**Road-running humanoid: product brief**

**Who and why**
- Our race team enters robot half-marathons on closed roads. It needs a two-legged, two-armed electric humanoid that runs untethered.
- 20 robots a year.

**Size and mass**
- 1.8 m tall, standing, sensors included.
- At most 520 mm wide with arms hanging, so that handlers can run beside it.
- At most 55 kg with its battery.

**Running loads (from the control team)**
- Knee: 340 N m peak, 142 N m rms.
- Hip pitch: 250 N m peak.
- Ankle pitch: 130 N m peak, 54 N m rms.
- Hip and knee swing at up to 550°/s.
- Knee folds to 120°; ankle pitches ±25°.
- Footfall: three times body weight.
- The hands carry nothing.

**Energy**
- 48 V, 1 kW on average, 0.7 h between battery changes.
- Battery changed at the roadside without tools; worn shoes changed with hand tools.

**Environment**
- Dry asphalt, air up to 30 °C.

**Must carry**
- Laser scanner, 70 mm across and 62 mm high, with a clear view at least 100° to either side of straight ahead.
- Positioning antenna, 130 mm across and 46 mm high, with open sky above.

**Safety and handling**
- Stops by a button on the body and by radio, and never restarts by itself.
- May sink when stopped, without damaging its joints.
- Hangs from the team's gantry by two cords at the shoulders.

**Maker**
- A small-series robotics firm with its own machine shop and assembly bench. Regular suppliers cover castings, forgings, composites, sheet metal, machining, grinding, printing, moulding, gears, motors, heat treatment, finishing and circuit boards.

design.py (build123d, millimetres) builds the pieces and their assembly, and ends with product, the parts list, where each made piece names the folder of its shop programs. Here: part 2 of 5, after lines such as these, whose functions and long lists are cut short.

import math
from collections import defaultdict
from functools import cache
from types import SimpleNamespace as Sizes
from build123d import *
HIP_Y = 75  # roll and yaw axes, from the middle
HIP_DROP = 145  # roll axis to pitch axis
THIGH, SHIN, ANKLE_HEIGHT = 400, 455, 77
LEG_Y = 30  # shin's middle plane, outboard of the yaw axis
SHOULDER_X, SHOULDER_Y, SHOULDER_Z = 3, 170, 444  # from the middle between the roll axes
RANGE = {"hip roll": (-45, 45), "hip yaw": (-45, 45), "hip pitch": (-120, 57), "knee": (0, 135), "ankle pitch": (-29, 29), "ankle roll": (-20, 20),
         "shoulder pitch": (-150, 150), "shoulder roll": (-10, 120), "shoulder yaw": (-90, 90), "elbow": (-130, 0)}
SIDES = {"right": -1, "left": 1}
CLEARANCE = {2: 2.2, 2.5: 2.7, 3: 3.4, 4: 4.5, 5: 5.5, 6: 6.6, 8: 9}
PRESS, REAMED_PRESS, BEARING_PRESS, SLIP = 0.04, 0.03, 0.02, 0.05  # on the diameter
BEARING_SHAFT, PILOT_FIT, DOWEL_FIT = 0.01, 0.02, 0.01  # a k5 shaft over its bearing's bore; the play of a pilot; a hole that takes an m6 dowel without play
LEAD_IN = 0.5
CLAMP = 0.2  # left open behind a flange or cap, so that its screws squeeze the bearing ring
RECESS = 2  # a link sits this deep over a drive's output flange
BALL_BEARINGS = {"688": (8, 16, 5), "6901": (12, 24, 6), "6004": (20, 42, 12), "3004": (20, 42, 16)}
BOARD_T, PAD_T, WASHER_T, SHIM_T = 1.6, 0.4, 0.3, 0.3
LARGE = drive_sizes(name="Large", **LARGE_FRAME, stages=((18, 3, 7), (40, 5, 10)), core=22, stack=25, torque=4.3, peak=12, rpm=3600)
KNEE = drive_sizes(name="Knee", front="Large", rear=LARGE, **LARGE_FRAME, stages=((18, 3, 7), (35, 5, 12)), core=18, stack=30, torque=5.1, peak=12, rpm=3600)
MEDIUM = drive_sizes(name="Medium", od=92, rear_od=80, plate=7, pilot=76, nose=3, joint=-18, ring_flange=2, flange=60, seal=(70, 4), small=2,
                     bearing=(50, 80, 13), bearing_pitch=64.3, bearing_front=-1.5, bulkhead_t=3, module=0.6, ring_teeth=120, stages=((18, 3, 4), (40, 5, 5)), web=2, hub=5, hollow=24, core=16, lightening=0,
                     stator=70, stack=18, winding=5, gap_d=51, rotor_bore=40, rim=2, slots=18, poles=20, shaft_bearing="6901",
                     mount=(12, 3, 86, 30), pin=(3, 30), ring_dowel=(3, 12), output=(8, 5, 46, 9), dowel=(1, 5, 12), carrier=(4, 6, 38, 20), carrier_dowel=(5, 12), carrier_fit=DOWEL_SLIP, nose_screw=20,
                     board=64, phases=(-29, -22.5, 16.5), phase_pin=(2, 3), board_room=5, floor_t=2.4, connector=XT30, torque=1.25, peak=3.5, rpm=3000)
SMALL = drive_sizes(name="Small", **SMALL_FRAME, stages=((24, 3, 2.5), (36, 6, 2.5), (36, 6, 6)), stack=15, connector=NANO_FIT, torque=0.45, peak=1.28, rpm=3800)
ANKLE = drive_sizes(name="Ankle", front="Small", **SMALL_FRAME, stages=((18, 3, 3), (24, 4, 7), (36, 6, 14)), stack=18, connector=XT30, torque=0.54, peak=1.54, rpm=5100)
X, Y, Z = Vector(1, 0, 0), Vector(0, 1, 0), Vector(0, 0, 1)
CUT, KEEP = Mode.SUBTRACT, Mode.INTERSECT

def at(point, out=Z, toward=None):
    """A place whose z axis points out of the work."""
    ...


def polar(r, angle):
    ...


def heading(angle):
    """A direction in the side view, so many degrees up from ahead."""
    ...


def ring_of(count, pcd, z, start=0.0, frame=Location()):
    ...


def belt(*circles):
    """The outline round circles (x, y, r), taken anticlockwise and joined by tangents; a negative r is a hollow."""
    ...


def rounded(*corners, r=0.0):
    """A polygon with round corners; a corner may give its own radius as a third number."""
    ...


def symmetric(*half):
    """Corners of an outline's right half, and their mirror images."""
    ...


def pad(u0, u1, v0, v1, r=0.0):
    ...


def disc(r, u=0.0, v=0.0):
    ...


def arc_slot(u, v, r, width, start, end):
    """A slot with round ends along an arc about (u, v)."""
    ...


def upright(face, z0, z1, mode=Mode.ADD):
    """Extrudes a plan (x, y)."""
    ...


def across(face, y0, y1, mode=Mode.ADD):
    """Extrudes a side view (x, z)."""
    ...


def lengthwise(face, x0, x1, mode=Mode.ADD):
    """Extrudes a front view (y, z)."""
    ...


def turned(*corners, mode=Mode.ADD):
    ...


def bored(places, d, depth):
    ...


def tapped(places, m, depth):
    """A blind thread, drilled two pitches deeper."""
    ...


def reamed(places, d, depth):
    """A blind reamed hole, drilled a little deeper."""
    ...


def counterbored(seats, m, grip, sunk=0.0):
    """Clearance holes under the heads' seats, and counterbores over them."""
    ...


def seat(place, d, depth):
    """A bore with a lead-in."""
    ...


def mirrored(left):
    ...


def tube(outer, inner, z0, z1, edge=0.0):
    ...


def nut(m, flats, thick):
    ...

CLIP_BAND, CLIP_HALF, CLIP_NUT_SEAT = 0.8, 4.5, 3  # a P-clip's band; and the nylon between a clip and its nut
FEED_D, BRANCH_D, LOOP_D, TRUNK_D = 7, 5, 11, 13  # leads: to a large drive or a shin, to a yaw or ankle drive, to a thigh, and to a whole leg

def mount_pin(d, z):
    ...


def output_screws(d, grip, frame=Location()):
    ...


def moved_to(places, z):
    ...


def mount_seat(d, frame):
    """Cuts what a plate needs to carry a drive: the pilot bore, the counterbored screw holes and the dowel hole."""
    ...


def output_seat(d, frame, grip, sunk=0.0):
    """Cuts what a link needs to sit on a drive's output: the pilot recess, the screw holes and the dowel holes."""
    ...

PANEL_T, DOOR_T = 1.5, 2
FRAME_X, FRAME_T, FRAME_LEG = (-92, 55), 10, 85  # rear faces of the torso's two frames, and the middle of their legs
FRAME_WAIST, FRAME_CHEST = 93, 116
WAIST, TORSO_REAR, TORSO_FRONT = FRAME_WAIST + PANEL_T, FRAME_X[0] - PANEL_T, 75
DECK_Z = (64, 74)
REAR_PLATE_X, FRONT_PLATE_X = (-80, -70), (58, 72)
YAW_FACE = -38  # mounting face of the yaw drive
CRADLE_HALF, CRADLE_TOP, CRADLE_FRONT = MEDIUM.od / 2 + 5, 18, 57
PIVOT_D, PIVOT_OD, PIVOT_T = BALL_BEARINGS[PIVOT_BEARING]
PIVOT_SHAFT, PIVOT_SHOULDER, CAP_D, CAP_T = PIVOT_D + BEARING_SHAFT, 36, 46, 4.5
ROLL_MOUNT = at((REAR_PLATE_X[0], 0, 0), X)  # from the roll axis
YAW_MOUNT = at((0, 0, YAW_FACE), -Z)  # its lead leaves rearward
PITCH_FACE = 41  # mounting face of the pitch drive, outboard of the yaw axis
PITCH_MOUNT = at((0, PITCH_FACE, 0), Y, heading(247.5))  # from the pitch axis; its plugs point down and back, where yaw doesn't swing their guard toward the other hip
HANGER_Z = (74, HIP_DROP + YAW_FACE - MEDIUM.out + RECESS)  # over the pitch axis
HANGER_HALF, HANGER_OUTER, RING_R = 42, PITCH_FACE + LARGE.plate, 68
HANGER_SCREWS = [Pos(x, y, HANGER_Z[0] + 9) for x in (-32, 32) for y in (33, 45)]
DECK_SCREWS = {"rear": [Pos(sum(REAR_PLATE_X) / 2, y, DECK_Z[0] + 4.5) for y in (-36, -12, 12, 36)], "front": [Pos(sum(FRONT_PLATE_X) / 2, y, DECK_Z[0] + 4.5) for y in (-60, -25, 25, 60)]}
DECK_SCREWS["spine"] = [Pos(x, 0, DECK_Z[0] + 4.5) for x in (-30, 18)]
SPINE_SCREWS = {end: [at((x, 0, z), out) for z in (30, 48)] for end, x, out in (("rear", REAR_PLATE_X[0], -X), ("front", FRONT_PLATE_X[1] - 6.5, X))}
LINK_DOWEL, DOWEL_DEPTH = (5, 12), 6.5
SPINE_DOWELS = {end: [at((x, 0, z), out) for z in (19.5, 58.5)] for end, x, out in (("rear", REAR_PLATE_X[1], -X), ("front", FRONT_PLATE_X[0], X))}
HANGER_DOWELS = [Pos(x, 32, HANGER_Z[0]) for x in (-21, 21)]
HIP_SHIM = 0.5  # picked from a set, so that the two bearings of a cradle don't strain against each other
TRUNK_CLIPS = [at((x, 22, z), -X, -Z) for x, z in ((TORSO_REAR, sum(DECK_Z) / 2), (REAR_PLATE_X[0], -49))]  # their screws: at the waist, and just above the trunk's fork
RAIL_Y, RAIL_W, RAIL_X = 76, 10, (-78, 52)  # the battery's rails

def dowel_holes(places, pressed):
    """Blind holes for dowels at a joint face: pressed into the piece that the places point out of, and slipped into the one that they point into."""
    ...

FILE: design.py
def make_pelvis_rear_plate():
    r = DECK_Z[0]
    with BuildPart() as plate:
        lengthwise(belt((HIP_Y, 0, r), (-HIP_Y, 0, r), (0, -r - 26, -36)), *REAR_PLATE_X)
        for s in SIDES.values():
            mount_seat(LARGE, Pos(0, s * HIP_Y, 0) * ROLL_MOUNT)
            bored([flipped(TRUNK_CLIPS[1], s)], 4, LARGE.plate)
        counterbored(SPINE_SCREWS["rear"], 6, LARGE.plate)
        dowel_holes(SPINE_DOWELS["rear"], False)
        tapped(moved_to(DECK_SCREWS["rear"], r), 5, 10)
    return plate.part


def bearing_seat(place, width, through):
    """Seat of a 6004 or 3004 bearing; its shoulder touches the outer ring only."""
    seat(place, PIVOT_OD - BEARING_PRESS, width)
    bored([place], PIVOT_SHOULDER, through)


def make_pelvis_front_plate():
    top, lobe = DECK_Z[0], 28
    with BuildPart() as plate:
        lengthwise(belt((HIP_Y, 0, lobe), (WAIST - 3, top - 3, 3), (3 - WAIST, top - 3, 3), (-HIP_Y, 0, lobe), (-20, -14, -22), (20, -14, -22)), *FRONT_PLATE_X)
        for s in SIDES.values():
            bearing_seat(at((FRONT_PLATE_X[1], s * HIP_Y, 0), X), PIVOT_T, FRONT_PLATE_X[1] - FRONT_PLATE_X[0])
            lengthwise(rounded((s * 10, 14), (s * 44, 14), (s * 56, 32, 20), (s * 86, 32), (s * 86, 49), (s * 10, 49), r=5.5), FRONT_PLATE_X[0] + 3, FRONT_PLATE_X[1], CUT)
        counterbored(SPINE_SCREWS["front"], 6, 7.5, 6.5)
        dowel_holes(SPINE_DOWELS["front"], False)
        tapped(moved_to(DECK_SCREWS["front"], top), 5, 10)
    return plate.part


CRADLE_REAR = REAR_PLATE_X[0] + LARGE.out - RECESS
CRADLE_GRIP, TRUNNION_SEAT, HANGER_GRIP = 10, 10, 8.5


def make_hip_cradle():
    """Turns with the roll drive's output, and carries the yaw drive on its floor."""
    wall, floor, inside = CRADLE_REAR + RECESS + CRADLE_GRIP, YAW_FACE - MEDIUM.plate, MEDIUM.od / 2 + 1
    with BuildPart() as cradle:
        upright(rounded((wall, -42, 0), (-30, -CRADLE_HALF, 20), (CRADLE_FRONT, -CRADLE_HALF, 16), (CRADLE_FRONT, CRADLE_HALF, 16), (-30, CRADLE_HALF, 20), (wall, 42, 0)), floor, CRADLE_TOP)
        lengthwise(disc(42), CRADLE_REAR, wall)
        upright(rounded((wall, -38), (-30, -inside, 20), (CRADLE_FRONT - TRUNNION_SEAT, -inside, 12), (CRADLE_FRONT - TRUNNION_SEAT, inside, 12), (-30, inside, 20), (wall, 38), r=7.5), YAW_FACE, CRADLE_TOP, CUT)
        for x in (-22, 8):
            across(pad(x, x + 20, -26, -6, 4), -CRADLE_HALF, CRADLE_HALF, CUT)
        mount_seat(MEDIUM, YAW_MOUNT)
        output_seat(LARGE, ROLL_MOUNT, CRADLE_GRIP)
        seat(at((CRADLE_FRONT, 0, 0), X), PIVOT_D - REAMED_PRESS, TRUNNION_SEAT)
        lengthwise(disc(15), CRADLE_REAR, wall, CUT)  # lets both seats be cut in line
        bored([at((CRADLE_FRONT, p.position.Y, p.position.Z), X) for p in output_screws(LARGE, 0, ROLL_MOUNT) if p.position.Z < CRADLE_TOP - 4], 8.5, TRUNNION_SEAT + 1)  # for the driver
    return cradle.part


TRUNNION_COLLAR, TRUNNION_END = FRONT_PLATE_X[1] - CRADLE_FRONT - PIVOT_T - HIP_SHIM, FRONT_PLATE_X[1] - CRADLE_FRONT - 2 * CLAMP


def make_hip_trunnion():
    """It ends short of its bearing's face, so that the cap clamps the ring."""
    with BuildPart() as pin:
        turned((0, 1 - TRUNNION_SEAT), (PIVOT_D, 1 - TRUNNION_SEAT, LEAD_IN), (PIVOT_D, 0), (25, 0), (25, TRUNNION_COLLAR), (PIVOT_SHAFT, TRUNNION_COLLAR), (PIVOT_SHAFT, TRUNNION_END, LEAD_IN), (0, TRUNNION_END))
        tapped([Pos(0, 0, TRUNNION_END)], 6, 14)
    return pin.part


def make_hip_shim():
    return tube(26, PIVOT_D + 0.1, 0, HIP_SHIM)


def make_pivot_cap():
    """Clamps a bearing's inner ring, and covers the bearing."""
    with BuildPart() as cap:
        turned((CLEARANCE[6], 0), (26, 0), (26, LEAD_IN), (CAP_D, LEAD_IN), (CAP_D, CAP_T, 1.2), (18, CAP_T), (16, CAP_T - 2), (CLEARANCE[6], CAP_T - 2))
    return cap.part


def make_hip_hanger():
    """Hangs on the yaw drive's output, and carries the pitch ring."""
    with BuildPart() as hanger:
        upright(belt((0, 0, MEDIUM.flange / 2 + 3), (HANGER_HALF - 8, 22, 8), (HANGER_HALF - 5, HANGER_OUTER - 5, 5), (5 - HANGER_HALF, HANGER_OUTER - 5, 5), (8 - HANGER_HALF, 22, 8)), *HANGER_Z)
        output_seat(MEDIUM, Pos(0, 0, HIP_DROP) * YAW_MOUNT, HANGER_GRIP)
        upright(disc(MEDIUM.output[2] / 2 + 5), HANGER_Z[0], HANGER_Z[1] - RECESS - HANGER_GRIP, CUT)  # for the screws' heads
        upright(disc(14), *HANGER_Z, CUT)
        counterbored(HANGER_SCREWS, 6, 9, HANGER_Z[1] - HANGER_Z[0] - 9)
        dowel_holes(HANGER_DOWELS, False)
        for x in (-24, 3):
            across(pad(x, x + 21, HANGER_Z[0] + 3, HANGER_Z[1] - 8, 3.5), HANGER_OUTER - 15, HANGER_OUTER, CUT)
    return hanger.part


def make_pitch_ring():
    top = HANGER_Z[0]
    with BuildPart() as ring:
        across(belt((0, 0, RING_R), (HANGER_HALF - 2, top - 2, 2), (2 - HANGER_HALF, top - 2, 2)), PITCH_FACE, HANGER_OUTER)
        across(rounded((-HANGER_HALF + 2, top), (-HANGER_HALF + 2, 52, 2), (-20, top - 9, 20), (20, top - 9, 20), (HANGER_HALF - 2, 52, 2), (HANGER_HALF - 2, top)), 27, PITCH_FACE)
        mount_seat(LARGE, PITCH_MOUNT)
        bored([Rot(0, 0, 180) * flipped(PITCH_MOUNT, -1) * mount_pin(LARGE, LARGE.plate)], LARGE.pin[0] + 0.03, LARGE.plate)  # for the other hip
        tapped(moved_to(HANGER_SCREWS, top), 6, 12.5)
        dowel_holes(HANGER_DOWELS, True)
    return ring.part


# ================================================================ thigh and knee
# The left thigh's origin is on the pitch axis, over the yaw axis; the knee is straight below it.
WEB_Y = (HANGER_OUTER + 1, HANGER_OUTER + 1 + LARGE.plate)
RIM_Y, KNEE_OUTER_Y, COVER_Y, COVER_INSIDE = 76, 71, (-3, 3), 8  # the last is the face of the cover's boss at the knee
KNEE_BEARING = "3004"  # each of the two takes half of the rod's pull
KNEE_BEARING_T = BALL_BEARINGS[KNEE_BEARING][2]
HEAD_R, MIDDLE_R, KNEE_R, KNEE_DRIVE = 75, 70, 31, -140
HOLLOW_BACK, ROUND_FRONT = (-180, -303, -170), (-128, -258, 200)  # centres and radii of the thigh's two long curves
KNEE_MOUNT = at((0, WEB_Y[1], KNEE_DRIVE), -Y, heading(122))
KNEE_LEVER, KNEE_PHASE = 45, 18  # crank and lever; their angle ahead of the thigh's line when the knee is straight
KNEE_PIN, NEEDLE_OD, KNEE_ROD_T = 16, 22, 12
REAR_WALL, FRONT_WALL = (28, -3.5), (-19, 0)  # where the cover's screws stand along these curves, in degrees
POST_R, WALL_T, THIGH_FRONT, COVER_SUNK, SPACER_BORE = 5, 4, ROUND_FRONT[0] + ROUND_FRONT[2], 2, 5.2
COVER_SCREWS = [(-40, -100), (-54, -159), *((x + u, z + v) for (x, z, r), angles in ((HOLLOW_BACK, REAR_WALL), (ROUND_FRONT, FRONT_WALL)) for u, v in (polar(abs(r - POST_R - 0.1), a) for a in angles)),
                (THIGH_FRONT - POST_R - 0.1, -170)]
COVER_DOWELS = [(x + u, z + v) for (x, z, r), a in ((HOLLOW_BACK, -12), (ROUND_FRONT, -11.5)) for u, v in [polar(abs(r - POST_R - 0.1), a)]]  # into the two spacers
SHORT_COVER_SCREW = COVER_SCREWS[3]  # it ends in the rear spacer; the others go through to the web
LONG_COVER_SCREWS = [p for p in COVER_SCREWS if p != SHORT_COVER_SCREW]
HUB_BOSS_Y, SENSOR_D = 70, 68
SENSOR_SCREWS = ring_of(2, 36, 0)
PORT_D, BUSH_T, SLOT_R, SLOT_LENGTH = 20, 8, 7, 14  # every port passes a plug once its slit bush or split gland is out
KNEE_PORT, GLAND_LENGTH, GLAND_HEX = (-51, -70), 20, (24, 5)  # the gland that grips the hip's loop where it passes the web
SHIN_PORT = at((38, WEB_Y[0], -338), -Y, heading(250))
LATTICE_Y = WEB_Y[1] + 4  # the back of the lattice
# The shin's lead stays outboard of the web, away from crank and rod: round the back of the knee drive, down through the lattice's slot, and along a channel to its port
# Its clips: the place of each one's screw, and how it is turned on that screw
REAR_EDGE = Pos(0, 0, KNEE_DRIVE) * Rot(0, math.degrees(math.asin((HEAD_R - MIDDLE_R) / KNEE_DRIVE)), 0)
THIGH_CLIPS = [(REAR_EDGE * at((-MIDDLE_R, RIM_Y - 6.5, 16), -X), Pos(0, 0, 2 * CLIP_BAND) * Rot(0, 180, 0)),
               (at((0, RIM_Y, -216), Y, heading(-65)), Location()), (at((44.5, LATTICE_Y, -304), -Y, heading(115)), Location())]
ANKLE_DRIVES = {"upper": (-87, 1), "lower": (-165, -1)}  # height in the shin, and the side that the crank is on
ANKLE_LEVER, ANKLE_PHASE = 54, 7  # crank and heel lever; their angle above the foot plate
# With the knee folded, the upper ankle crank swings inside the thigh. Half widths of its way, and where they end: for the rod end's screw, and for rod end and crank
HEAD_WAY, CRANK_WAY = (9, 35.5), (13.5, 43.5, 67)
SHIN_HALF, SHIN_NECK = 21, (-44, -47, -24)  # the hollow behind the knee
KNEE_BEARING_Y = (COVER_INSIDE - 3 - KNEE_BEARING_T, KNEE_OUTER_Y)  # outer faces of the two bearings
# The shin's neck meets a buffer on the end of the rear spacer when the knee is fully folded
BUFFER_HALF, BUFFER_T, BUFFER_LENGTH = 7, 6, 26
KNEE_OVERRUN = 3  # degrees by which the knee folds further as the buffer gives
FOLDED_SHIN = Pos(0, LEG_Y, -THIGH) * Rot(0, RANGE["knee"][1], 0)
KNEE_BUFFER = FOLDED_SHIN * Pos(SHIN_NECK[0], BUFFER_LENGTH / 2 - SHIN_HALF, SHIN_NECK[1]) * Rot(0, -10, 0) * at((-SHIN_NECK[2] - BUFFER_T, 0, 0), X)
FOOT_Y, SPACER_SCREW, SPACER_DOWEL = 37.5, at((12, 44, -309), -Y), (17, -319)  # the rear spacer's foot passes over the knee rod, and stands on the web ahead of the crank's way


def on_side(points, y, out):
    return [at((x, y, z), out) for x, z in points]


def thigh_outline(inset=0.0):
    return belt(*((x, z, r - inset) for x, z, r in ((0, 0, HEAD_R), (0, KNEE_DRIVE, MIDDLE_R), HOLLOW_BACK, (0, -THIGH, KNEE_R), ROUND_FRONT)))


def cover_outline(inset=0.0):
    return belt(*((x, z, r - inset) for x, z, r in ((0, KNEE_DRIVE, 63), HOLLOW_BACK, (0, -THIGH, KNEE_R), ROUND_FRONT, (32, -158, 40))))


def crank_way(half):
    """It leaves crank and rod end clear with the buffer squeezed."""
    x, _, z = (FOLDED_SHIN * Rot(0, KNEE_OVERRUN, 0) * Pos(0, 0, ANKLE_DRIVES["upper"][0])).position
    return arc_slot(x, z, ANKLE_LEVER, 2 * half, -13, 75)


@cache
def make_left_thigh():
    with BuildPart() as thigh:
        across(thigh_outline(), WEB_Y[0], RIM_Y)
        across(disc(CAP_D / 2 + 3.5, 0, -THIGH), KNEE_OUTER_Y, RIM_Y, CUT)
        across(crank_way(CRANK_WAY[0]), WEB_Y[0], CRANK_WAY[2], CUT)
        # the bay round the hub and the knee drive, and the pocket above the knee
        across(belt((0, 0, HEAD_R - 7), (0, KNEE_DRIVE, LARGE.od / 2 + 2), (59, -176, 8)), WEB_Y[1], RIM_Y, CUT)
        across(disc(21), WEB_Y[1], HUB_BOSS_Y)
        across(disc(15), WEB_Y[0], HUB_BOSS_Y - 2, CUT)
        across(rounded((-30, -270), (30, -298), (26, -345, 40), (14, -364), (-40, -364), r=6), CRANK_WAY[2] + 3, RIM_Y, CUT)
        for a in range(-120, 240, 60):  # six ribs round the hub, and four windows between them
            across(Rot(0, 0, a) * rounded(*((v, u, *r) for u, v, *r in symmetric((18.5, 38), (29.5, 57), (12, 66, 20))), r=5.5), WEB_Y[0] + 5, WEB_Y[1], CUT)
            if a >= 0:
                across(Rot(0, 0, a) * pad(48, 60, -13.5, 13.5, 3.5), *WEB_Y, CUT)
        for window in (((18, -224), (60, -198), (58, -240)), ((13, -240), (58, -250), (26, -282)), ((33, -291), (59, -261), (58, -296)), ((14, -71), (40, -66), (36, -85)),
                       ((47, -62), (66, -40), (64, -112), (48, -90))):
            across(rounded(*window, r=3.5), WEB_Y[0], RIM_Y, CUT)
        across(belt((-6, -232, 5), (4, -263, 5)), WEB_Y[0], RIM_Y, CUT)
        across(rounded((-17, -214), (30, -204, 60), (60, -186), (59, -262, 200), (49, -322, 60), (43, -346), (29, -343), (28, -312, 20), (-2, -274), r=5.5),
               WEB_Y[0], LATTICE_Y, CUT)  # relief behind the lattice, and the lead's channel
        extrude(SHIN_PORT * belt((0, 0, SLOT_R), (SLOT_LENGTH, 0, SLOT_R)), WEB_Y[0] - RIM_Y, mode=CUT)
        across(disc(PORT_D / 2, *KNEE_PORT), *WEB_Y, CUT)
        output_seat(LARGE, PITCH_MOUNT, WEB_Y[1] - WEB_Y[0] - RECESS)
        mount_seat(KNEE, KNEE_MOUNT)
        bearing_seat(at((0, KNEE_OUTER_Y, -THIGH), Y), KNEE_BEARING_T, KNEE_OUTER_Y - WEB_Y[0])
        tapped(on_side(LONG_COVER_SCREWS, WEB_Y[0], -Y), 4, 8)
        tapped(on_side([tuple(SPACER_SCREW.position)[::2]], WEB_Y[0], -Y), 4, 9.5)
        dowel_holes(on_side([SPACER_DOWEL, COVER_DOWELS[1]], WEB_Y[0], Y), False)
        bored([screw for screw, _ in THIGH_CLIPS], 4, RIM_Y - LATTICE_Y)
        tapped([at((0, HUB_BOSS_Y, 0), Y) * p for p in SENSOR_SCREWS], 2, 5)
    return thigh.part


def make_right_thigh():
    return mirrored(make_left_thigh())


THIGH_GAP = WEB_Y[0] - COVER_Y[1]
SPACER_RIM, SPACER_WINDOWS = 9, {"front": (-244, -184), "rear": (-274, -238)}


def spacer_wall(strip, *swellings):
    """The side view of a wall between thigh and inner cover, blended into what swells from it."""
    wall = (strip + swellings).faces()[0]
    inside = [v for v in wall.vertices() if abs(v.X - THIGH_FRONT + WALL_T) < 0.001 or any(abs(math.hypot(v.X - x, v.Y - z) - abs(r - WALL_T)) < 0.001 for x, z, r in (HOLLOW_BACK, ROUND_FRONT))]
    return wall.fillet_2d(7.5, [v for v in inside if any(face.distance_to(v) < 0.06 for face in swellings)])


def make_front_thigh_spacer():
    """It lies about y = 0, and serves both legs."""
    (x, z, r), half, screws, dowel = ROUND_FRONT, THIGH_GAP / 2, COVER_SCREWS[4:], COVER_DOWELS[1]
    strip = arc_slot(x, z, r - WALL_T / 2, WALL_T, *FRONT_WALL) + pad(THIGH_FRONT - WALL_T, THIGH_FRONT, z, COVER_SCREWS[-1][1])
    with BuildPart() as spacer:
        across(spacer_wall(strip, *(disc(POST_R, *p) for p in (*screws, dowel))), -half, half)
        lengthwise(pad(SPACER_RIM - half, half - SPACER_RIM, *SPACER_WINDOWS["front"], 8), -HEAD_R, HEAD_R, CUT)
        bored(on_side(screws, half, Y), SPACER_BORE, THIGH_GAP)
        dowel_holes([*on_side([dowel], half, Y), *on_side([dowel], -half, -Y)], True)
    return spacer.part


@cache
def make_left_rear_thigh_spacer():
    # Its lower end carries the knee's buffer, and bridges from cover to web between the ways of the ankle crank and of the knee rod
    (x, z, r), root, back = HOLLOW_BACK, (-10, -279), (-7, -305)
    heel = sorted(tuple((KNEE_BUFFER * Pos(s * BUFFER_HALF, 0, 0)).position)[::2] for s in (-1, 1))
    block = rounded(root, back, (-11, -336), *heel, (6, -336, 25), (6, -295, 10))
    foot = rounded(root, back, (-3, -325), (24, -325, 6), (24, -313, 10))
    strip, post, head = arc_slot(x, z, WALL_T / 2 - r, WALL_T, -13.5, REAR_WALL[0]), disc(POST_R, *COVER_SCREWS[2]), crank_way(HEAD_WAY[0])
    wall = spacer_wall(strip, post, block)
    with BuildPart() as spacer:
        across(wall.fillet_2d(7.5, [wall.vertices().sort_by_distance(heel[0])[1]]), COVER_Y[1], HEAD_WAY[1])
        across(spacer_wall(strip - head, post, foot - head), HEAD_WAY[1], WEB_Y[0])
        across(foot - block, HEAD_WAY[1], FOOT_Y, CUT)
        across(crank_way(CRANK_WAY[0]), CRANK_WAY[1], WEB_Y[0], CUT)
        lengthwise(pad(COVER_Y[1] + SPACER_RIM, WEB_Y[0] - SPACER_RIM, *SPACER_WINDOWS["rear"], 8), -HEAD_R, HEAD_R, CUT)
        bored(on_side(COVER_SCREWS[2:3], WEB_Y[0], Y), SPACER_BORE, THIGH_GAP)
        bored(on_side([(-2, -303)], COVER_Y[1], -Y), 10, HEAD_WAY[1] - COVER_Y[1] - 6)
        tapped(on_side([SHORT_COVER_SCREW], COVER_Y[1], -Y), 4, 9.5)
        counterbored([SPACER_SCREW], 4, WEB_Y[0] - SPACER_SCREW.position.Y, SPACER_SCREW.position.Y - FOOT_Y)
        dowel_holes([*on_side([SPACER_DOWEL], WEB_Y[0], Y), *on_side(COVER_DOWELS[:1], COVER_Y[1], -Y)], True)
    return spacer.part


def make_right_rear_thigh_spacer():
    return mirrored(make_left_rear_thigh_spacer())


def make_thigh_post():
    return tube(2 * POST_R, SPACER_BORE, 0, THIGH_GAP)


def make_knee_buffer():
    """Its back is z = 0, and its face has the curve of the shin's neck."""
    with BuildPart() as buffer:
        across(disc(-SHIN_NECK[2], 0, BUFFER_T + SHIN_NECK[2]) & pad(-BUFFER_HALF, BUFFER_HALF, 0, BUFFER_T), -BUFFER_LENGTH / 2, BUFFER_LENGTH / 2)
    return buffer.part


def slit_bush(outside, inside):
    with BuildPart() as bush:
        upright(outside - inside - pad(-0.1, 0.1, 0, PORT_D), -BUSH_T, 0)
    return bush.part


def make_cable_bush():
    return slit_bush(disc(PORT_D / 2), disc(PORT_D / 2 - 4))


def make_oval_bush():
    return slit_bush(*(belt((0, 0, r), (SLOT_LENGTH, 0, r)) for r in (SLOT_R, SLOT_R - 2)))


GLAND_THREAD = WEB_Y[1] - WEB_Y[0] + GLAND_HEX[1]


def make_cable_gland():
    """Its shoulder is z = 0. Its cap nut squeezes a slit rubber insert round the lead."""
    flats, thick = GLAND_HEX
    with BuildPart() as gland:
        turned((LOOP_D, -GLAND_THREAD), (PORT_D, -GLAND_THREAD, 1), (PORT_D, GLAND_LENGTH, 3), (LOOP_D, GLAND_LENGTH, 1))
        with Locations((0, 0, 0), (0, 0, 2 * thick)):
            add(nut(PORT_D, flats, thick))
    return gland.part


def make_gland_nut():
    return nut(PORT_D, *GLAND_HEX)


STUB_SEAT_Y = COVER_Y[0] + 2 + KNEE_ROD_T  # mouth of the needle bearing behind the grille's middle

@cache
def make_left_thigh_cover():
    with BuildPart() as cover:
        across(cover_outline(), *COVER_Y)
        across(disc(KNEE_R - 3, 0, -THIGH), KNEE_BEARING_Y[0], COVER_INSIDE)
        across(disc(NEEDLE_OD / 2 + 3.5, 0, KNEE_DRIVE), COVER_Y[1], STUB_SEAT_Y)
        for r in (17, 25.5, 34, 43):
            spoke = math.degrees(3.5 / r)
            for k in range(8):
                across(arc_slot(0, KNEE_DRIVE, r, 3.4, 45 * k + spoke, 45 * k + 45 - spoke), *COVER_Y, CUT)
        across(rounded((-3, -216), (50, -195), (50, -249), (10, -260), r=9), *COVER_Y, CUT)
        across(rounded((3, -277), (46, -263), (45, -320), r=11), *COVER_Y, CUT)
        bearing_seat(at((0, KNEE_BEARING_Y[0], -THIGH), -Y), KNEE_BEARING_T, COVER_INSIDE - KNEE_BEARING_Y[0])
        seat(at((0, STUB_SEAT_Y, KNEE_DRIVE), Y), NEEDLE_OD - BEARING_PRESS, KNEE_ROD_T)  # for an HN1612 needle bearing
        bored(on_side(COVER_DOWELS, COVER_Y[0], -Y), LINK_DOWEL[0] + 0.02, COVER_Y[1] - COVER_Y[0])
        counterbored(on_side(COVER_SCREWS, COVER_Y[0] + COVER_SUNK, -Y), 4, COVER_Y[1] - COVER_Y[0] - COVER_SUNK, COVER_SUNK)
    return cover.part


def make_right_thigh_cover():
    return mirrored(make_left_thigh_cover())


def make_thigh_sensor_board():
    """Motion sensor of the thigh: a hub and a rim, joined by six spokes."""
    with BuildPart() as board:
        upright(disc(SENSOR_D / 2), 0, BOARD_T)
        bored(ring_of(6, 38, BOARD_T, 30), 13, BOARD_T)
        bored(moved_to(SENSOR_SCREWS, BOARD_T), CLEARANCE[2], BOARD_T)
    return board.part


# The crank, its cheek and the rod work behind the inner cover
# The rod's pin is held at both ends. The cheek's stub runs in the cover, so the rod doesn't tilt the drive's bearing.
KNEE_CRANK_TOP = WEB_Y[1] - LEG_Y - KNEE_ROD_T / 2 - 0.5  # the crank's free face, from the knee drive's mounting face
KNEE_CRANK_GRIP = 6
CHEEK_Z = (KNEE_CRANK_TOP + KNEE_ROD_T + 1, WEB_Y[1] - STUB_SEAT_Y - 0.5)
CHEEK_R, CHEEK_ARC, CHEEK_SUNK = 19, (25, 155), 6.5  # the circle of its screws, on the side that the rod never reaches


def cheek_screws(s):
    return [Pos(*polar(CHEEK_R, s * a), CHEEK_Z[1] - CHEEK_SUNK) for a in CHEEK_ARC]


def cheek_dowel(s):
    return Pos(0, s * CHEEK_R, KNEE_CRANK_TOP)


def make_knee_crank():
    """In the knee drive's coordinates, pointing along x. It takes the cheek of either side."""
    top = Pos(0, 0, KNEE_CRANK_TOP)
    with BuildPart() as crank:
        upright(belt((0, 0, 42), (KNEE_LEVER, 0, KNEE_PIN / 2 + 7)), LARGE.out - RECESS, KNEE_CRANK_TOP)
        output_seat(LARGE, Rot(0, 0, 180), KNEE_CRANK_GRIP, KNEE_CRANK_TOP - LARGE.out - KNEE_CRANK_GRIP)
        bored([top], 24, KNEE_CRANK_TOP)
        seat(top * Pos(KNEE_LEVER, 0, 0), KNEE_PIN - REAMED_PRESS, KNEE_CRANK_TOP)
        for s in SIDES.values():
            bored(moved_to(cheek_screws(s), KNEE_CRANK_TOP), 6, KNEE_CRANK_TOP)
            dowel_holes([cheek_dowel(s)], True)
    return crank.part


@cache
def make_left_crank_cheek():
    top = Pos(0, 0, CHEEK_Z[1])
    with BuildPart() as cheek:
        upright(belt((KNEE_LEVER, 0, KNEE_PIN / 2 + 5), (0, 0, CHEEK_R + 7)), *CHEEK_Z)
        upright(arc_slot(0, 0, CHEEK_R, 13, *CHEEK_ARC), KNEE_CRANK_TOP, CHEEK_Z[0])
        upright(pad(-30, 60, -40, -KNEE_PIN / 2 - 6), *CHEEK_Z, CUT)
        seat(top, KNEE_PIN - REAMED_PRESS, CHEEK_Z[1] - CHEEK_Z[0])
        seat(at((KNEE_LEVER, 0, CHEEK_Z[0]), -Z), KNEE_PIN + 0.01, CHEEK_Z[1] - CHEEK_Z[0])
        counterbored(cheek_screws(1), 6, CHEEK_Z[1] - CHEEK_SUNK - KNEE_CRANK_TOP, CHEEK_SUNK)
        dowel_holes([cheek_dowel(1)], False)
    return cheek.part


def make_right_crank_cheek():
    return mirrored(make_left_crank_cheek())


KNEE_ROD = THIGH + KNEE_DRIVE


def make_knee_rod():
    eye, neck = NEEDLE_OD / 2 + 4.5, 30
    with BuildPart() as rod:
        upright(belt((0, 0, eye), (neck, -36, -30), (KNEE_ROD - neck, -36, -30), (KNEE_ROD, 0, eye), (KNEE_ROD - neck, 36, -30), (neck, 36, -30)), -KNEE_ROD_T / 2, KNEE_ROD_T / 2)
        for x in (0, KNEE_ROD):
            seat(Pos(x, 0, KNEE_ROD_T / 2), NEEDLE_OD - BEARING_PRESS, KNEE_ROD_T)  # for an HN1612 needle bearing
    return rod.part


def make_needle_cup():
    lip, race = KNEE_PIN + 0.8, KNEE_PIN + 4
    with BuildPart() as cup:
        turned((lip, -6), (NEEDLE_OD, -6, 0.6), (NEEDLE_OD, 6, 0.6), (lip, 6), (lip, 5), (race, 5), (race, -5), (lip, -5))
    return cup.part


def make_needle_row():
    # The loose needles are joined into one ring
    with BuildPart() as row:
        turned((KNEE_PIN + 1.2, -4.9), (KNEE_PIN + 3, -4.9), (KNEE_PIN + 3, 4.9), (KNEE_PIN + 1.2, 4.9))
        with PolarLocations(KNEE_PIN / 2 + 1, 27):
            Cylinder(0.99, 8.6)
    return row.part


def axle(d, length, m):
    with BuildPart() as part:
        turned((0, 0), (d, 0, LEAD_IN), (d, length, LEAD_IN), (0, length))
        tapped([Pos(0, 0, length), Rot(180, 0, 0)], m, 2.2 * m)
    return part.part


KNEE_AXLE = KNEE_BEARING_Y[1] - KNEE_BEARING_Y[0] - 4 * CLAMP  # short of both bearings' faces, so that the caps clamp rings and spacers


def make_knee_axle():
    return axle(PIVOT_SHAFT, KNEE_AXLE, 6)


KNEE_SPACER = KNEE_OUTER_Y - KNEE_BEARING_T - LEG_Y - SHIN_HALF


def make_knee_spacer():
    return tube(26, PIVOT_D + 0.1, 0, KNEE_SPACER, 0.3)


# ================================================================ shin, ankle and foot
# The left shin's origin is on the knee axis, in its middle plane.
SHIN_BOSS, ANKLE_R, SHIN_WAIST, FORK_HALF, FORK_DEPTH = 33, 19, 15, 12.5, 37
SHIN_TIE_HOLES = [(x, -266) for x in (1, 11)]  # in the outer flank
SOLE_SLOPE = 6  # the foot plate falls toward the toe
ANKLE_PIN, BUSH_SEAT = 11.97, 14.01  # the f7 shaft and the H7 seat of an ISO 3547 bush 12 x 14
ANKLE_AXLE, ANKLE_CAP_T = 2 * SHIN_HALF - 2 * CLAMP, 3
CRANK_T, CRANK_TIP, ROD_D = 14, 9, 12
BALL_D, BALL_WIDTH, EYE_D, EYE_T, STUD = 18, 16, 24, 8, 42  # wide-angle rod end M8
ROD_Y = SHIN_HALF + 1 + CRANK_T - CRANK_TIP - BALL_WIDTH / 2  # the rods hang nearer the shin's middle plane than their cranks
HEEL = polar(ANKLE_LEVER, 180 - ANKLE_PHASE)
LEVER_EYE = polar(KNEE_LEVER, 90 - KNEE_PHASE)
CROSS_FLAT, CROSS_SHOULDER, BLOCK_X, BLOCK_HALF, BLOCK_T = 11.3, 19, 20.2, 10, 11  # the cross inside the fork
BASE_Z, BASE_FRONT, PLATE_T, TREAD_T = (-32, -26), 41, 6, 3
FOOT_SCREWS = [Pos(x, y, BASE_Z[1]) for x in (-57, -35) for y in (-15.5, 15.5)]  # a worn shoe comes off by these four, which stand far behind the plate's highest stress
# The shoe levers on the base's front edge, so the base is 12 thick under the post and along both edges. The post stands on a flange, with screws fore and aft against the cross's thrust
BASE_HALF, TROUGH_FRONT, TROUGH_R, POST_Z = 26, 15, 5.3, (-20, -15)
PLINTH = 0.3  # round the heel block, so that the shank of the trough's cutter clears it
POST_SCREWS = [Pos(x, y, POST_Z[1]) for x in (BLOCK_X + 4, BASE_FRONT - 4) for y in (-17.5, 17.5)]
POST_DOWELS = [Pos((BLOCK_X + BASE_FRONT) / 2, y, POST_Z[1]) for y in (-21, 21)]
PIN_DOWEL = (3, 12)  # two of these square a post or a link on its face


def ankle_mount(which):
    z, side = ANKLE_DRIVES[which]
    return at((0, side * (SHIN_HALF - ANKLE.plate), z), side * Y, -Z)


@cache
def make_left_shin():
    (upper, _), (lower, _), slot = *ANKLE_DRIVES.values(), KNEE_ROD_T / 2 + 0.5
    with BuildPart() as shin:
        across(belt((*LEVER_EYE, 13), (0, 0, 24), SHIN_NECK, (0, upper, SHIN_BOSS), (-48, (upper + lower) / 2, -24), (0, lower, SHIN_BOSS), (-61, -208, -40),
                    (0, -SHIN, ANKLE_R), (124, -235, -100), (0, lower, SHIN_BOSS), (0, upper, SHIN_BOSS)), -SHIN_HALF, SHIN_HALF)
        for s in (-1, 1):  # the waist between the drives and the fork
            lengthwise(rounded((s * SHIN_HALF, -203), (s * SHIN_WAIST, -255, 100), (s * SHIN_WAIST, -385, 40), (s * SHIN_HALF, -418), (s * 40, -418), (s * 40, -203)), -40, 40, CUT)
        lengthwise(pad(-FORK_HALF, FORK_HALF, -SHIN - 40, FORK_DEPTH - SHIN, 5.5), -40, 40, CUT)
        lengthwise(pad(-slot, slot, -22, 80, 5.5), -40, 40, CUT)  # for the knee rod
        lengthwise(pad(3 - SHIN_WAIST, SHIN_WAIST - 3, -408, -203, 7.5), -40, 16, CUT)  # open to the rear
        lengthwise(pad(3 - SHIN_WAIST, SHIN_WAIST - 3, upper - SHIN_BOSS, lower + SHIN_BOSS, 5.5), -40, 16, CUT)  # between the drives
        for s in (-1, 1):
            across(pad(-15, 23, -51, -29, 5.5), s * 4, s * SHIN_HALF, CUT)
        for which in ANKLE_DRIVES:
            depth = 2 * SHIN_HALF - ANKLE.plate
            seat(ankle_mount(which) * Pos(0, 0, -depth) * Rot(180, 0, 0), ANKLE.od + 0.4, depth)
            mount_seat(ANKLE, ankle_mount(which))
        for point, d in (((0, 0), PIVOT_D - PRESS), (LEVER_EYE, KNEE_PIN - PRESS), ((0, -SHIN), ANKLE_PIN - PRESS)):
            seat(*on_side([point], SHIN_HALF, Y), d, 2 * SHIN_HALF)
        bored(on_side(SHIN_TIE_HOLES, SHIN_WAIST, Y), 3, SHIN_WAIST)
    return shin.part


def make_right_shin():
    return mirrored(make_left_shin())


def make_ankle_crank():
    """In its drive's coordinates, pointing along x."""
    low = ANKLE.out - RECESS
    with BuildPart() as crank:
        upright(disc(21), low, low + CRANK_T)
        upright(belt((0, 0, 21), (34, -36, -24), (ANKLE_LEVER, 0, 9), (34, 36, -24)), low + CRANK_T - CRANK_TIP, low + CRANK_T)
        output_seat(ANKLE, Rot(0, 0, 180), 4, CRANK_T - RECESS - 4)
        bored([Pos(0, 0, low + CRANK_T)], 13, CRANK_T)
        bored([Pos(ANKLE_LEVER, 0, low + CRANK_T)], 8, CRANK_T)
    return crank.part


ROD_NUT_T, ROD_START = 4, 27  # the rod begins this far from the ball's centre


def tapped_rod(d, length, m, depth):
    with BuildPart() as rod:
        upright(disc(d / 2), 0, length)
        tapped([Pos(0, 0, length), Rot(180, 0, 0)], m, depth)
    return rod.part


def ankle_rod(which):
    return tapped_rod(ROD_D, SHIN + ANKLE_DRIVES[which][0] - 2 * ROD_START, 8, 19)


def make_long_ankle_rod():
    return ankle_rod("upper")


def make_short_ankle_rod():
    return ankle_rod("lower")


def make_rod_end():
    with BuildPart() as body:
        across(disc(EYE_D / 2), -EYE_T / 2, EYE_T / 2)
        fillet(body.edges().filter_by(GeomType.CIRCLE), 1.2)
        turned((0, -10), (7.9, -10), (7.9, -17), (8, -17), (8, -STUD, 0.9), (0, -STUD))
        Sphere(BALL_D / 2 + 0.03, mode=CUT)
    return body.part


def make_rod_end_ball():
    with BuildPart() as ball:
        Sphere(BALL_D / 2)
        Cylinder(BALL_D, BALL_WIDTH - 2, mode=KEEP)
        Cylinder(5.4, BALL_WIDTH)
        Cylinder(4, BALL_WIDTH, mode=CUT)
    return ball.part


def make_jam_nut():
    return nut(8, 13, ROD_NUT_T)


def make_ankle_cross():
    """Its trunnions, along z, are the roll axis; the pitch axle passes through two bushes in its barrel."""
    end, d = BLOCK_X + BLOCK_T - 2, ANKLE_PIN
    with BuildPart() as cross:
        turned((0, -end), (d, -end, LEAD_IN), (d, -CROSS_SHOULDER), (20, -CROSS_SHOULDER), (30, -10), (30, 10), (20, CROSS_SHOULDER), (d, CROSS_SHOULDER), (d, end, LEAD_IN), (0, end))
        for s in (-1, 1):
            across(pad(-20, 20, -20, 20), s * CROSS_FLAT, s * 20, CUT)
        bored([at((0, CROSS_FLAT, 0), Y)], BUSH_SEAT, 2 * CROSS_FLAT)
    return cross.part


def make_ankle_bush():
    """Its bore is drawn as it stands once pressed in."""
    outer, bore = BUSH_SEAT + 0.03, BUSH_SEAT - 1.99
    with BuildPart() as bush:
        turned((bore, 1), (20, 1), (20, 0), (outer, 0), (outer, -8, 0.3), (bore, -8))
    return bush.part


def make_ankle_axle():
    return axle(ANKLE_PIN, ANKLE_AXLE, 4)


def make_ankle_cap():
    with BuildPart() as cap:
        turned((CLEARANCE[4], 0), (24, 0), (24, ANKLE_CAP_T, 1), (CLEARANCE[4], ANKLE_CAP_T))
    return cap.part


def make_heel_shaft():
    return tube(14, 8, 0, 2 * ROD_Y - BALL_WIDTH, 0.3)


def base_plan():
    return pad(HEEL[0] - 12, BASE_FRONT, -BASE_HALF, BASE_HALF, 4)


def make_foot_bracket():
    """The ankle is the origin. The shin's fork dips into the base's trough as the foot rolls."""
    rear, (low, top) = HEEL[0] - 12, BASE_Z
    with BuildPart() as bracket:
        upright(base_plan(), low, POST_Z[0])
        upright(pad(PLINTH - BLOCK_X, TROUGH_FRONT, -SHIN_HALF, SHIN_HALF, TROUGH_R), top, POST_Z[0], CUT)
        for s in SIDES.values():
            upright(pad(rear + 2.5, 0, s * (BLOCK_HALF + PLINTH), s * SHIN_HALF, TROUGH_R), top, POST_Z[0], CUT)
        across(rounded((rear, top), (-BLOCK_X, top), (-BLOCK_X, 10.5, 1), (-36, 10.5, 6), (-42, HEEL[1] + 12, 10), (rear, HEEL[1] + 12, 11)), -BLOCK_HALF, BLOCK_HALF)
        bored(on_side([HEEL], BLOCK_HALF, Y), 14 - PRESS, 2 * BLOCK_HALF)
        reamed([at((-BLOCK_X, 0, 0), X)], BUSH_SEAT, BLOCK_T)
        counterbored(FOOT_SCREWS, 4, top - low)
        tapped(moved_to(POST_SCREWS, POST_Z[0]), 4, 8.2)
        bored(moved_to(POST_DOWELS, POST_Z[0]), PIN_DOWEL[0] - 0.02, POST_Z[0] - low)
    return bracket.part


def make_foot_post():
    (low, top), front = POST_Z, BLOCK_X + BLOCK_T
    with BuildPart() as post:
        lengthwise(rounded(*symmetric((BASE_HALF, low), (BASE_HALF, top), (BLOCK_HALF, top, 3.5), (BLOCK_HALF, 22, 8))), BLOCK_X, BASE_FRONT)
        across(rounded((BLOCK_X, low), (BASE_FRONT, low), (BASE_FRONT, top + 3.5), (front, top + 3.5, 9), (front, 22), (BLOCK_X, 22)), -BASE_HALF, BASE_HALF, KEEP)
        upright(base_plan(), low, 22, KEEP)
        bored([at((BASE_FRONT, 0, 0), X)], BUSH_SEAT, BASE_FRONT - BLOCK_X)
        counterbored(POST_SCREWS, 4, top - low)
        bored(POST_DOWELS, PIN_DOWEL[0] + DOWEL_FIT, top - low)
    return post.part


PLATE_Z = BASE_Z[0] - PLATE_T
PLATE_HEEL, TOE_START, TOE_R, TOE_ANGLE = -112, 45, 230, 31  # the plate is flat to TOE_START, and rolled up from there
PLATE_HALF, HEEL_HALF = 45, 34
SOLE_PLAN = [(0, 0), (0.02, 22), (0.08, 37), (0.18, 42), (0.35, 42), (0.5, 47), (0.63, 51), (0.78, 47), (0.9, 37), (0.975, 19), (1, 0)]  # share of the length, half width
SOLE_ROWS = [(-96, -100, 140, 0.84), (-71, -116, 163, 0.97), (-46, -120, 174, 1), (-21, -115, 177, 0.96), (4, -104, 175, 0.88)]  # z, heel, toe, width
GROOVE_ROWS = [(-50, -121, 180, 1.03), (-45, -118, 178, 0.96), (-41, -121, 180, 1.03)]


def toe_half(along):
    """Half the plate's width, so far along its rolled part."""
    return PLATE_HALF * math.sqrt(1 - 0.86 * (along / (TOE_R * math.radians(TOE_ANGLE))) ** 2)


def plate_plan(grow=0.0):
    return belt((PLATE_HEEL + HEEL_HALF, 0, HEEL_HALF + grow), (TOE_START, -PLATE_HALF - grow, 0), (TOE_START, PLATE_HALF + grow, 0))


def toe_sections():
    faces = []
    for k in range(9):
        angle = TOE_ANGLE * k / 8
        half = toe_half(TOE_R * math.radians(angle))
        place = Pos(TOE_START, 0, PLATE_Z + TOE_R) * Rot(0, -angle, 0) * Pos(0, 0, -TOE_R)
        faces.append(place * Plane.YZ.location * pad(-half, half, 0, PLATE_T))
    return faces


def make_foot_plate():
    # It carries the ankle's torque to the toe: 130 N m bends it with 175 MPa, where it has no hole. Such plates are carbon laminate; this one is rolled from 7075
    with BuildPart() as plate:
        upright(plate_plan(), PLATE_Z, BASE_Z[0])
        loft(toe_sections())
        bored(moved_to(FOOT_SCREWS, BASE_Z[0]), 4, PLATE_T)
    return plate.part


def sole_profile(low, high):
    """The side view between two offsets of the rocker line: a bevelled heel, a flat and the toe spring."""
    def line(up):
        heel, toe = Vector(-78, 70 - ANKLE_HEIGHT), Vector(60, 165 - ANKLE_HEIGHT)
        a, b = ([c + Vector(*polar(r - up, angle)) for angle in angles] for c, r, angles in ((heel, 70, (215, 240, 270)), (toe, 165, (270, 295, 322))))
        return [Edge.make_three_point_arc(*a), Edge.make_line(a[2], b[0]), Edge.make_three_point_arc(*b)], a[0], b[2]
    under, a, b = line(low)
    if high is None:
        back = Wire.make_polygon([b, (b.X, 40), (a.X, 40), a], close=False).edges()
    else:
        over, c, d = line(high)
        back = [Edge.make_line(b, d), *over, Edge.make_line(c, a)]
    return Rot(0, 0, SOLE_SLOPE) * Face(Wire([*under, *back]))


def waterlines(rows):
    sections = []
    for z, heel, toe, width in rows:
        left, right = ([Vector(heel + share * (toe - heel), s * width * half, z) for share, half in SOLE_PLAN] for s in (1, -1))
        sections.append(Face(Wire([Edge.make_spline(left + right[-2:0:-1], periodic=True)])))
    return sections


def sole_top():
    """Flush with the plate's underside, but for a lip round the heel."""
    bend = TOE_START + TOE_R * math.tan(math.radians(20))
    return rounded((-130, -100), (220, -100), (220, PLATE_Z + (220 - bend) * math.tan(math.radians(40))), (bend, PLATE_Z, TOE_R), (-92, PLATE_Z, 50), (-130, PLATE_Z + 16))


def make_sole():
    with BuildPart() as groove:  # runs round under the top edge, and out at the toe spring
        upright(pad(-130, 190, -60, 60), GROOVE_ROWS[0][0], GROOVE_ROWS[-1][0])
        loft(waterlines(GROOVE_ROWS), ruled=True, mode=CUT)
    with BuildPart() as sole:
        loft(waterlines(SOLE_ROWS))
        add(groove.part, mode=CUT)
        across(sole_profile(TREAD_T, None), -60, 60, KEEP)
        across(sole_top(), -60, 60, KEEP)
        upright(plate_plan(0.4) & pad(-130, -60, -50, 50), PLATE_Z, 0, CUT)
    return sole.part


def make_tread():
    with BuildPart() as tread:
        loft(waterlines(SOLE_ROWS))
        across(sole_profile(0, TREAD_T), -60, 60, KEEP)
    return tread.part


# ================================================================ torso and mast
CHEST, CREASE_Z, FRAME_TOP, TOP_T = FRAME_CHEST + PANEL_T, (190, 375), 487, 6
FLARE = math.degrees(math.atan2(CHEST - WAIST, CREASE_Z[1] - CREASE_Z[0]))
SHOULDER_FACE = FRAME_CHEST - SMALL.plate
SHOULDER_MOUNT = at((SHOULDER_X, SHOULDER_FACE, SHOULDER_Z), Y, -Z)
SHELF_T, SHELF_Z = 6, {"power": 179, "computer": 270}
SHELF_X = (FRAME_X[0] + FRAME_T, FRAME_X[1])
SHELF_Y = (-55, 55)  # of their screws
FRAME_MIDDLE, FRAME_SLOT_R = [x + FRAME_T / 2 for x in FRAME_X], 2.75
FRAME_SLOTS = [((85, 98), (85, 127)), ((92.3, 238), (95.2, 262)), ((98.2, 284), (104.4, 334)), ((103, 398), (103, 411)), ((103, 429), (103, 446)), ((25, 480), (70, 480))]  # along the middle of its bars, between the screws
TORSO_TOP = FRAME_TOP + TOP_T
TOP_SCREWS = [Pos(x, y, TORSO_TOP) for x in FRAME_MIDDLE for y in (-80, 80)]
SHOULDER_PLATE_SCREWS = [at((x, FRAME_CHEST, z), Y) for x in FRAME_MIDDLE for z in (388, 456)]
FACE_SCREWS = [(y, z) for half, z in ((85, 150), (92, 273), (100, 420)) for y in (-half, half)]  # of the back panel, and the upper four of the chest
HOIST, HOIST_T = at((-74, FRAME_CHEST, 474), Y), 14
LOCK = at((FRAME_MIDDLE[1], WAIST, 137), Y)
BATTERY_X, BATTERY_TOP = (-66, TORSO_FRONT - DOOR_T), 174
DOCK_Y, DOCK_Z, DOCK_DEPTH = 27, 156, 10  # the pack plugs in as it slides home
DOCK_SCREWS = [Pos(-77, DOCK_Y + s * 19, SHELF_T) for s in (-1, 1)]
DOOR_SCREWS = [at((TORSO_FRONT, y, z), X) for y in (-66, 66) for z in (92, 164)]
HANDLE_Z, HANDLE_HALF = 136, 52
# The back, with its fan, stop button and cable ways
BACK_FAN = at((TORSO_REAR + PANEL_T, -20, 325), X)
STOP_BUTTON = at((TORSO_REAR, 55, 385), -X)
BEACON_PORT = at((TORSO_REAR, 30, 420), -X)
TRUNK_NOTCH = (30, 160)  # half width and top of the notch that lets the panel come off over the legs' trunks
TRUNK_WAY = (-74, {"right": -38, "left": -20})  # where they go down behind the pack
BEACON_Z, BEACON_TOP, BEACON_END, BEACON_HALF, BEACON_T = 440, 488, -204, 24, 3  # of its bracket
BEACON_SCREWS = [at((TORSO_REAR - BEACON_T, y, 480.5), -X) for y in (-15, 15)]
MAST_X = -11
MAST_SCREWS = [at((x, y, FRAME_TOP), -Z) for x in (-66, 36) for y in (-28, 28)]
NECK_Z, SCANNER_Z, CROWN_Z = (TORSO_TOP + 15, 551), 556, (671, 677)
NECK_SCREWS = [(MAST_X + x, y) for x, y in ((-19, -12), (19, 12), (-19, 12), (19, -12))]
MAST_POSTS = [(-58, -20), (-58, 20), (-34, 42)]
POST_D = 12
CROWN_X, CROWN_D, SCANNER_X, SCANNER_D = -13, 130, -5, 68
SCANNER_SCREWS = [at((SCANNER_X, y, NECK_Z[1]), -Z) for y in (-27, 27)]
CROWN_SCREWS = [at((CROWN_X + x, y, CROWN_Z[0]), -Z) for x, y in ((30, -30), (30, 30), (-10, -44))]
TOP_PORTS = [Pos(-66, s * 49, TORSO_TOP) for s in SIDES.values()]


def side_screws():
    """Seats on the left side panel: on its flare, on the shelf's edge, and on the shoulder plate."""
    out = Vector(0, *polar(1, -FLARE))
    flare = [at(Vector(x, FRAME_WAIST + (z - CREASE_Z[0]) * math.tan(math.radians(FLARE)), z) + out * PANEL_T, out) for x in FRAME_MIDDLE for z in (228, 344)]
    return flare, [at((-14, WAIST, SHELF_Z["power"] + SHELF_T / 2), Y)], [at((x, CHEST, z), Y) for x, z in ((-18, 385), (51, 478))]


def make_torso_frame():
    # Front and rear frame of the cage, with its outer face at x = 0
    leg, bay = RAIL_Y + 0.5, SHELF_Z["power"] - 3
    with BuildPart() as frame:
        lengthwise(rounded(*symmetric((leg, bay, 3), (leg, DECK_Z[1]), (FRAME_WAIST, DECK_Z[1]), (FRAME_WAIST, CREASE_Z[0]), (FRAME_CHEST, CREASE_Z[1]), (SHOULDER_FACE, CREASE_Z[1]),
                                      (SHOULDER_FACE, FRAME_TOP))), -FRAME_T, 0)
        for half0, z0, half1, z1 in ((80, 188, 89, 267), (91, 279, 102, 366), (96, 366, 96, 473)):
            lengthwise(rounded(*symmetric((half0, z0 - 20 * (z0 == 366)), (half1, z1)), r=8), -FRAME_T, 0, CUT)
        counterbored([at((-3.4, y, z + SHELF_T / 2), X) for y in SHELF_Y for z in SHELF_Z.values()], 3, FRAME_T - 3.4, 3.4)
        bored([at((0, y, z), X) for y, z in FACE_SCREWS + [(p.position.Y, p.position.Z) for p in BEACON_SCREWS]], 4, FRAME_T)
        for s in SIDES.values():
            for ends in FRAME_SLOTS:
                lengthwise(belt(*((s * y, z, FRAME_SLOT_R) for y, z in ends)), -FRAME_T, 0, CUT)
            edge = Pos(-FRAME_T / 2 - FRAME_MIDDLE[0], 0, 0)
            tapped([flipped(edge * p * Pos(0, 0, -PANEL_T), s) for p in side_screws()[0][:2]], 4, 8)
            tapped([at((-FRAME_T / 2, s * SHOULDER_FACE, p.position.Z), s * Y) for p in SHOULDER_PLATE_SCREWS[:2]], 4, 9)
            tapped([Pos(-FRAME_T / 2, s * TOP_SCREWS[0].position.Y, FRAME_TOP)], 4, 8)
            tapped([at((-FRAME_T / 2, s * FRAME_LEG, DECK_Z[1]), -Z)], 5, 13)
            bored([at((-FRAME_T / 2, s * FRAME_WAIST, LOCK.position.Z), s * Y)], 5, FRAME_WAIST - leg)
    return frame.part


def flipped(place, s):
    """A place on the left side, on side s."""
    p = Plane(place)
    origin, x, z = (Vector(v.X, s * v.Y, v.Z) for v in (p.origin, p.x_dir, p.z_dir))
    return Plane(origin, x_dir=x, z_dir=z).location


# Bought units on the shelves: middle, size, and half the pitch of the two screws through their ears
UNITS = {"Contactor": ("power", (-48, 52), (42, 42, 52), 27), "Converter": ("power", (24, 45), (40, 58, 22), 35), "Inertial unit": ("power", (41, -40), (26, 26, 14), 19),
         "Control fuse": ("power", (-11, 52), (14, 40, 18), 25), "Computer": ("computer", (-10, -26), (110, 100, 56), 56), "Stop receiver": ("computer", (21, 64), (64, 24, 22), 18),
         "Brake chopper": ("computer", (-40, 62), (48, 40, 56), 25)}
EAR_T = 2.5
POWER_BOARD, POWER_BOARD_AT, SPACER_T = (90, 96), (-19, -42), 6
LEG_FEEDS = ("hip roll", "hip pitch", "knee", "yaw and ankle")  # each has its own fuse and its own pair in the leg's trunk
POWER_PLUGS = {**{f"{side} {feed}": (-31, s * (5 + 10 * k)) for side, s in SIDES.items() for k, feed in enumerate(LEG_FEEDS)},
               "plus": (-5, 5), "minus": (9, -14), "chopper": (20, 24), "left arm": (18, 12), "right arm": (18, 2), "converter": (33, 35), "computer": (22, -28), "inertial unit": (29, -7),
               "right leg bus": (-26, -43.5), "left leg bus": (-26, 43.5), "right arm bus": (26, -15), "left arm bus": (12, 36)}
POWER_BOARD_SCREWS = [Pos(i * (POWER_BOARD[0] / 2 - 5), j * (POWER_BOARD[1] / 2 - 5), BOARD_T) for i in (-1, 1) for j in (-1, 1)]


def unit_screws(name, z):
    _, (x, y), _, half = UNITS[name]
    return [Pos(x, y + s * half, z) for s in (-1, 1)]


def shelf(which):
    with BuildPart() as part:
        upright(pad(*SHELF_X, -FRAME_WAIST, FRAME_WAIST, 2), 0, SHELF_T)
        tapped([at((x, y, SHELF_T / 2), way) for x, way in zip(SHELF_X, (-X, X)) for y in SHELF_Y], 3, 7)
        bored([p for name, unit in UNITS.items() if unit[0] == which for p in unit_screws(name, SHELF_T)], 3, SHELF_T)
        upright(pad(SHELF_X[0] - 5, SHELF_X[0] + 14, 14, 40, 4), 0, SHELF_T, CUT)  # cable way
        if which == "power":
            bored([Pos(*POWER_BOARD_AT, SHELF_T - BOARD_T) * p for p in POWER_BOARD_SCREWS], 3, SHELF_T)
            tapped([at((side_screws()[1][0].position.X, s * FRAME_WAIST, SHELF_T / 2), s * Y) for s in SIDES.values()], 3, 7.5)
            counterbored(DOCK_SCREWS, 3, SHELF_T)
            windows = [(SHELF_X[0] - 8, BATTERY_X[0] + 1, -49, -9), (-52, 14, -84, 12), (0, 42, 18, 72), (28, 47, -14, 3), (28, 47, -86, -66), (20, 47, -52, -28), (-70, -56, 46, 86), (-40, -19, 20, 84)]
        else:
            windows = [(-70, 44, -74, 22), (-70, -22, 45, 80), (-16, 13, 38, 86), (29, 47, 30, 86)]
        for window in windows:
            upright(pad(*window, 6), 0, SHELF_T, CUT)
    return part.part


def make_power_shelf():
    return shelf("power")


def make_computer_shelf():
    return shelf("computer")
